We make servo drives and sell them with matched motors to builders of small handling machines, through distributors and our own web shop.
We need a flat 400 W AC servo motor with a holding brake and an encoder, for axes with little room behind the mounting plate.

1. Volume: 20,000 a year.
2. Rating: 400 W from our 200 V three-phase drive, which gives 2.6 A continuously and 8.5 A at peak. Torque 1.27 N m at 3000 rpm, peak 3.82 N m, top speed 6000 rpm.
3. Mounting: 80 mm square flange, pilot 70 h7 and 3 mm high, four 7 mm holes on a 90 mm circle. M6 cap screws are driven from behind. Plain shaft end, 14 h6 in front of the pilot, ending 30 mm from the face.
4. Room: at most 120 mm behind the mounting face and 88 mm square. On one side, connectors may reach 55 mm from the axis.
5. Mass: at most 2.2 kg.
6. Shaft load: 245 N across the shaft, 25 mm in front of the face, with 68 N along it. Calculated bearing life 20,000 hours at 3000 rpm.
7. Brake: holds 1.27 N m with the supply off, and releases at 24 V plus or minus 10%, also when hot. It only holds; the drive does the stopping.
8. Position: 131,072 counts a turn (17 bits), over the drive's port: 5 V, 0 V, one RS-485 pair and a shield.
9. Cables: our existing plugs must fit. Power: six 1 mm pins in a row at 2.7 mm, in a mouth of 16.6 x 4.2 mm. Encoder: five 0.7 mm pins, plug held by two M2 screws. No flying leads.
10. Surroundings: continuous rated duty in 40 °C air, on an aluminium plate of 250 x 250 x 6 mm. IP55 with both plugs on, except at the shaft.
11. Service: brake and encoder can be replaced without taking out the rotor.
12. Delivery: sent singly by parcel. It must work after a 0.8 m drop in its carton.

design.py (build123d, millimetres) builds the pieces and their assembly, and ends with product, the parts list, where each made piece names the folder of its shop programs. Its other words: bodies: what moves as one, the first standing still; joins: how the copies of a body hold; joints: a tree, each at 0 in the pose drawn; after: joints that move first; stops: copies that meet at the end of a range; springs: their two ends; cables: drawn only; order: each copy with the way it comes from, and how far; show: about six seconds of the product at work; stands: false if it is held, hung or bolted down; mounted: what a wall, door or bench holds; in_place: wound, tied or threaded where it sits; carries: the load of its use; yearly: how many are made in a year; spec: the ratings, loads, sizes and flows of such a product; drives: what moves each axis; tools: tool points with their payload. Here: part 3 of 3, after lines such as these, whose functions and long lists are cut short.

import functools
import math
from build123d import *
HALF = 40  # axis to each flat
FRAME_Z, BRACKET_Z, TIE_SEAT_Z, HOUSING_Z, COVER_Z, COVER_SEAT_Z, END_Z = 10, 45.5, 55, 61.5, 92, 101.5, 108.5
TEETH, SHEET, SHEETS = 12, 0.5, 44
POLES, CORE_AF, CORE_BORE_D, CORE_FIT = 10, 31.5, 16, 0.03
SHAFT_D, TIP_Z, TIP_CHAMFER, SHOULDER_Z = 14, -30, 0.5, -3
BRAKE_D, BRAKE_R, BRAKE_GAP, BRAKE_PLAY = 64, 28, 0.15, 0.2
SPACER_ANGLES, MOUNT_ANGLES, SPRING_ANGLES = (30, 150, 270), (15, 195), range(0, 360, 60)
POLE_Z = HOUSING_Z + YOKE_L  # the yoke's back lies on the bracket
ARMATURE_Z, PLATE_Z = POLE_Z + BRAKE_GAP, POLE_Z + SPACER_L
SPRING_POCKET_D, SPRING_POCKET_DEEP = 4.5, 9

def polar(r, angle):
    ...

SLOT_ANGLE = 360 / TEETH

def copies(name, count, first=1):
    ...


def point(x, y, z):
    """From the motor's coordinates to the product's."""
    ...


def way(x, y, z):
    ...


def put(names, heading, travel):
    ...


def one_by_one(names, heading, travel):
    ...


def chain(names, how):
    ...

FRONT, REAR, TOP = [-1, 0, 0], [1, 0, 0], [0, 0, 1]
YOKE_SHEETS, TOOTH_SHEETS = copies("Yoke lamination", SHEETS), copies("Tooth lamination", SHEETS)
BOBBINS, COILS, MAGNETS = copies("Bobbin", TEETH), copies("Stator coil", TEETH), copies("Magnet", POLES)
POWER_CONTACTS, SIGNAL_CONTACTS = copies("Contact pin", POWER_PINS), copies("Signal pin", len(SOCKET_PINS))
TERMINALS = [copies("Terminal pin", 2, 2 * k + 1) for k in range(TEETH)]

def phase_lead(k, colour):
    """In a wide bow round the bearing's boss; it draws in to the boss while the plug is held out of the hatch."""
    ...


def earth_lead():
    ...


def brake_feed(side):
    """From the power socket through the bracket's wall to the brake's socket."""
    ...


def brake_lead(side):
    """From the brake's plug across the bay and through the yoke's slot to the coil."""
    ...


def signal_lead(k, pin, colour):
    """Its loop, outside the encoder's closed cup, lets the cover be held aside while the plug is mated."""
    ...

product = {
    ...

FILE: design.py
    # Every screw but the earth screw is set with thread locker, which also seals the retainer screws
    "joins": [
        *chain(YOKE_SHEETS, "glue"),  # bonding varnish
        *chain(TOOTH_SHEETS, "glue"),
        *[[sheet, "Frame-1", "press"] for sheet in YOKE_SHEETS],  # a shrink fit, with the frame at 150 degrees
        *[[tooth, yoke, "glue"] for tooth, yoke in zip(TOOTH_SHEETS, YOKE_SHEETS)],  # dovetailed, and bonded by the potting
        *[[name, TOOTH_SHEETS[0], "glue"] for name in BOBBINS],  # the potting bonds each to all sheets of its tooth
        *[["Stator potting-1", name, "glue"] for name in ("Frame-1", YOKE_SHEETS[0], YOKE_SHEETS[-1], *BOBBINS)],
        *[[a, b, "linked"] for a, b in zip(COILS, BOBBINS)],
        *[[pin, name, "press"] for pins, name in zip(TERMINALS, BOBBINS) for pin in pins],
        *[[pin, name, "solder"] for pins, coil in zip(TERMINALS, COILS) for pin in pins for name in (coil, "Connection board-1")],  # the potting bonds the board as well
        ["Phase header-1", "Connection board-1", "solder"],
        *[[dowel, name, "press"] for dowel, name in zip(copies("Dowel", 4), ("Frame-1", "Frame-1", "Rear bracket-1", "Brake housing-1"))],
        ["Rotor core-1", "Shaft-1", "press"],
        *[[name, "Rotor core-1", "glue"] for name in MAGNETS],
        *[["Magnet band-1", name, "glue"] for name in MAGNETS],
        ["Front bearing inner-1", "Shaft-1", "press"],
        ["Rear bearing inner-1", "Shaft-1", "press"],
        ["Bearing circlip-1", "Shaft-1", "snap"],
        ["Hub circlip-1", "Shaft-1", "snap"],
        ["Brake spool-1", "Brake yoke-1", "glue"],  # potted with its coil; that resin is not drawn
        ["Brake coil-1", "Brake spool-1", "linked"],
        ["Dust seal-1", "Brake housing-1", "press"],
        ["Encoder diode-1", "Encoder base-1", "glue"],
        ["Encoder diode-1", "Encoder board-1", "solder"],
        ["Code disc-1", "Encoder hub-1", "glue"],  # flexible UV acrylate, modulus 20 MPa at most, rated to 120 C, on the degreased hub
        ["Photo sensor-1", "Encoder board-1", "solder"],
        *[[name, "Encoder board-1", "solder"] for name in ("Microcontroller-1", "Line driver-1", "Regulator-1")],
        ["Mask-1", "Photo sensor-1", "glue"],
        ["Harness header-1", "Encoder board-1", "solder"],
        ["Harness plug-1", "Harness header-1", "press"],  # all three plugs hold by a friction lock
        ["Brake plug-1", "Brake socket-1", "press"],
        ["Phase plug-1", "Phase header-1", "press"],
        ["Brake socket-1", "Rear bracket-1", "press"],
        *[["Power socket-1", name, "overmould"] for name in POWER_CONTACTS],
        *[["Encoder socket-1", name, "overmould"] for name in SIGNAL_CONTACTS],
        *[[name, "Encoder socket-1", "press"] for name in copies("Plug insert", 2)],  # knurled, and set with heat
        ["Label-1", "Frame-1", "glue"],
        ["Hot sign-1", "Frame-1", "glue"],
    ],
    "joints": [
        {"name": "shaft", "type": "hinge", "on": "frame", "moves": "rotor", "at": point(0, 0, 0), "axis": REAR, "after": {"brake": BRAKE_GAP}},
        {"name": "brake", "type": "slide", "on": "frame", "moves": "armature", "at": point(0, 0, ARMATURE_Z), "axis": FRONT, "range": [0, BRAKE_GAP]},
    ],
    "stops": [
        {"joint": "brake", "at": 0, "between": ["Armature-1", "Friction disc-1"]},
        {"joint": "brake", "at": BRAKE_GAP, "between": ["Armature-1", "Brake yoke-1"]},
    ],
    "springs": [{"copy": name, "from": ["frame", point(*polar(BRAKE_R, a), POLE_Z - SPRING_POCKET_DEEP)], "to": ["armature", point(*polar(BRAKE_R, a), ARMATURE_Z)]}
                for name, a in zip(copies("Brake spring", 6), SPRING_ANGLES)],
    "drives": [{"joint": "shaft", "by": ["Tooth lamination-22", "Magnet-1"], "rated": 1.27, "peak": 3.82, "speed": 36000, "brake": True}],
    "tools": [{"on": "Shaft-1", "at": point(0, 0, TIP_Z), "payload_kg": 25}],
    # Rails; the drive, the brake relay and the stop circuit stand in a cabinet of their own,
    # with the fuses, the overload trip and the brake coil's surge suppressor:
    #   200 V three-phase from the drive, 2.6 A rated, 8.5 A peak: power pins 1 to 3, three 0.5 mm2 PTFE leads, phase plug and header, connection board, coils
    #   earth: power pin 4, a 0.5 mm2 lead, the crimped tag on a serrated washer and a bare spot face, under its own screw in the rear bracket
    #   24 V 0.36 A from the brake relay: power pins 5 and 6, two 0.14 mm2 PTFE leads, brake socket and plug, two 0.08 mm2 leads, brake coil
    #   5 V 0.1 A, RS-485 pair and shield from the drive's encoder port: encoder socket, five 0.08 mm2 leads, plug, encoder board, with a TVS array on the pair at its header
    "cables": [
        *[phase_lead(k, colour) for k, colour in enumerate(("red", "white", "blue"))],
        earth_lead(),
        *[route(side) for route in (brake_feed, brake_lead) for side in (-1, 1)],
        *[signal_lead(k, pin, colour) for k, (pin, colour) in enumerate(((0, "red"), (3, "black"), (1, "blue"), (4, "white"), (2, "grey")))],
    ],
    "order": [
        {"put": ["Frame-1"]},
        {"group": "stator", "steps": [
            {"put": TOOTH_SHEETS[:1]},
            *one_by_one(TOOTH_SHEETS[1:], REAR, 3),
            # Each bobbin is wound in layers on a spindle, and its ends are soldered to its pins, before it goes on its tooth
            *[step for k in range(TEETH) for step in (
                {"group": f"wound bobbin {k + 1}", "steps": [{"put": [BOBBINS[k]]}, put(TERMINALS[k], REAR, 4), {"put": [COILS[k]], "in_place": "wound"}]},
                put(f"@wound bobbin {k + 1}", way(*polar(1, k * SLOT_ANGLE), 0), 15))],
            {"group": "yoke stack", "steps": [{"put": YOKE_SHEETS[:1]}, *one_by_one(YOKE_SHEETS[1:], REAR, 3)]},
            put("@yoke stack", FRONT, 32),
            {"group": "connection board", "steps": [{"put": ["Connection board-1"]}, put("Phase header-1", REAR, 3)]},
            put("@connection board", REAR, 5),
        ]},
        put("@stator", REAR, 35),
        {"put": ["Stator potting-1"], "in_place": "poured"},
        put("Dowel-1", FRONT, 6),
        put("Dowel-2", REAR, 6),
        {"group": "rotor", "steps": [
            {"put": ["Shaft-1"]},
            put("Rotor core-1", REAR, 80),
            *[put(name, way(*polar(1, k * 360 / POLES), 0), 8) for k, name in enumerate(MAGNETS)],
            {"put": ["Magnet band-1"], "in_place": "wound"},
            put(["Rear bearing inner-1", "Rear bearing outer-1"], REAR, 50),
            {"group": "flange", "steps": [
                {"put": ["Front flange-1"]},
                put("Flange O-ring-1", REAR, 5),
                put(["Front bearing inner-1", "Front bearing outer-1"], REAR, 14),
                put("Bearing retainer-1", REAR, 5),
                put(copies("Retainer screw", 3), FRONT, 20),
            ]},
            put("@flange", FRONT, 46),  # a sleeve through the flange's bore presses on the inner ring
            put("Bearing circlip-1", FRONT, 35),
        ]},
        put("@rotor", FRONT, 90),
        {"group": "bracket", "steps": [
            {"put": ["Rear bracket-1"]},
            put("Housing O-ring-1", FRONT, 5),
            put("Housing O-ring-2", REAR, 5),
            put("Dowel-3", REAR, 6),
            # Both sockets are moulded round their pins, not pushed over them
            {"group": "power socket", "steps": [{"put": POWER_CONTACTS}, put("Power socket-1", TOP, 12), put("Power gasket-1", TOP, 8)]},
            {"put": ["@power socket"], "path": [way(0, -7.7, 0), way(0, 0, -16)]},
            put(copies("Ear screw", 2), FRONT, 18),
            put("Earth washer-1", FRONT, 15),
            put("Earth tag-1", FRONT, 15),
            put("Earth screw-1", FRONT, 20),
            put("Brake socket-1", REAR, 8),
            put("Wave washer-1", FRONT, 20),
        ]},
        put("@bracket", REAR, 57),  # the phase plug hangs out of the hatch, and holds its leads off spigot and bearing
        put(copies("Tie screw", 4), REAR, 62),
        put("Phase plug-1", REAR, 14.5),
        put("Key-1", way(1, 0, 0), 4),
        put("Brake hub-1", REAR, 26),
        put("Hub circlip-1", REAR, 18),
        # The brake is stacked on the upright motor. Once pressed down, the armature is held by its coil, so that the disc goes over the hub loose and in sight
        {"group": "brake magnet", "steps": [
            {"put": ["Brake yoke-1"]},
            {"group": "brake winding", "steps": [{"put": ["Brake spool-1"]}, {"put": ["Brake coil-1"], "in_place": "wound"}]},
            put("@brake winding", REAR, 14),
        ]},
        put("@brake magnet", REAR, 38),
        put(copies("Brake screw", 2), REAR, 22),
        put("Brake plug-1", REAR, 14),
        put(copies("Brake spring", 6), REAR, 12),
        put("Armature-1", REAR, 24),
        put(copies("Spacer", 3), REAR, 8),
        put("Friction disc-1", REAR, 21),
        put("Brake plate-1", REAR, 18),
        put(copies("Plate screw", 3), REAR, 18),
        {"group": "housing", "steps": [{"put": ["Brake housing-1"]}, put("Dust seal-1", FRONT, 28), put("Housing O-ring-3", REAR, 5), put("Dowel-4", REAR, 6)]},
        put("@housing", REAR, 38),
        put(copies("Housing screw", 4), REAR, 44),
        {"group": "encoder base", "steps": [{"put": ["Encoder base-1"]}, put("Encoder diode-1", REAR, 12)]},
        put("@encoder base", REAR, 12),
        # With the hub on a taper mandrel, the disc's tracks are centred to 0.003 under a microscope before its glue is cured
        {"group": "code wheel", "steps": [{"put": ["Encoder hub-1"]}, put("Code disc-1", REAR, 4)]},
        put("@code wheel", REAR, 12),
        put("Hub screw-1", REAR, 14),  # tightened to 0.6 N m
        {"group": "encoder board", "steps": [{"put": ["Encoder board-1"]}, put("Photo sensor-1", FRONT, 3), put("Mask-1", FRONT, 3), put("Harness header-1", REAR, 3),
                                             put(["Microcontroller-1", "Line driver-1", "Regulator-1"], REAR, 3)]},
        put("@encoder board", REAR, 8),
        put(copies("Board screw", 3), REAR, 20),  # then the angle to the magnets and the error over a turn are measured, and stored on the board
        put("Harness plug-1", TOP, 10),
        {"group": "cover", "steps": [
            {"put": ["Encoder cover-1"]},
            {"group": "encoder socket", "steps": [{"put": SIGNAL_CONTACTS}, put("Encoder socket-1", TOP, 14), put(copies("Plug insert", 2), TOP, 6), put("Socket O-ring-1", [0, 0, -1], 3)]},
            put("@encoder socket", TOP, 5),
            put(copies("Socket screw", 2), TOP, 16),
        ]},
        put("@cover", REAR, 16),
        put(copies("Cover screw", 4), REAR, 24),
        put("Label-1", [0, -1, 0], 3),
        put("Hot sign-1", [0, -1, 0], 3),
    ],
    "show": [
        {"move": {"brake": BRAKE_GAP}, "seconds": 0.4},
        {"move": {"shaft": 1080}, "seconds": 2},
        {"move": {"shaft": 1170}, "seconds": 0.6},
        {"move": {"shaft": 1260}, "seconds": 0.6},
        {"move": {"shaft": 0}, "seconds": 2},
        {"move": {"brake": 0}, "seconds": 0.4},
    ],
    "carries": [{"on": ["Shaft-1"], "newtons": 245}],
    "stands": False,
    "mounted": ["Front flange-1"],
    "spec": {
        "size": [END_Z - TIP_Z, 2 * HALF, None],
        "grams": 1900,
        "volts": 200,
        "watts": 400,
        "ip": 55,  # with both plugs on, and not at the shaft
        "mates": [["Front flange-1", "PCD 90"]],
        "loads": [{"on": "Shaft-1", "newtons": 245, "way": [0, 0, -1], "at": point(0, 0, TIP_Z + 5)}, {"on": "Shaft-1", "newtons": 68, "way": REAR, "at": point(0, 0, TIP_Z)},
                  {"joint": "shaft", "newton_metres": 3.82}],
    },
}
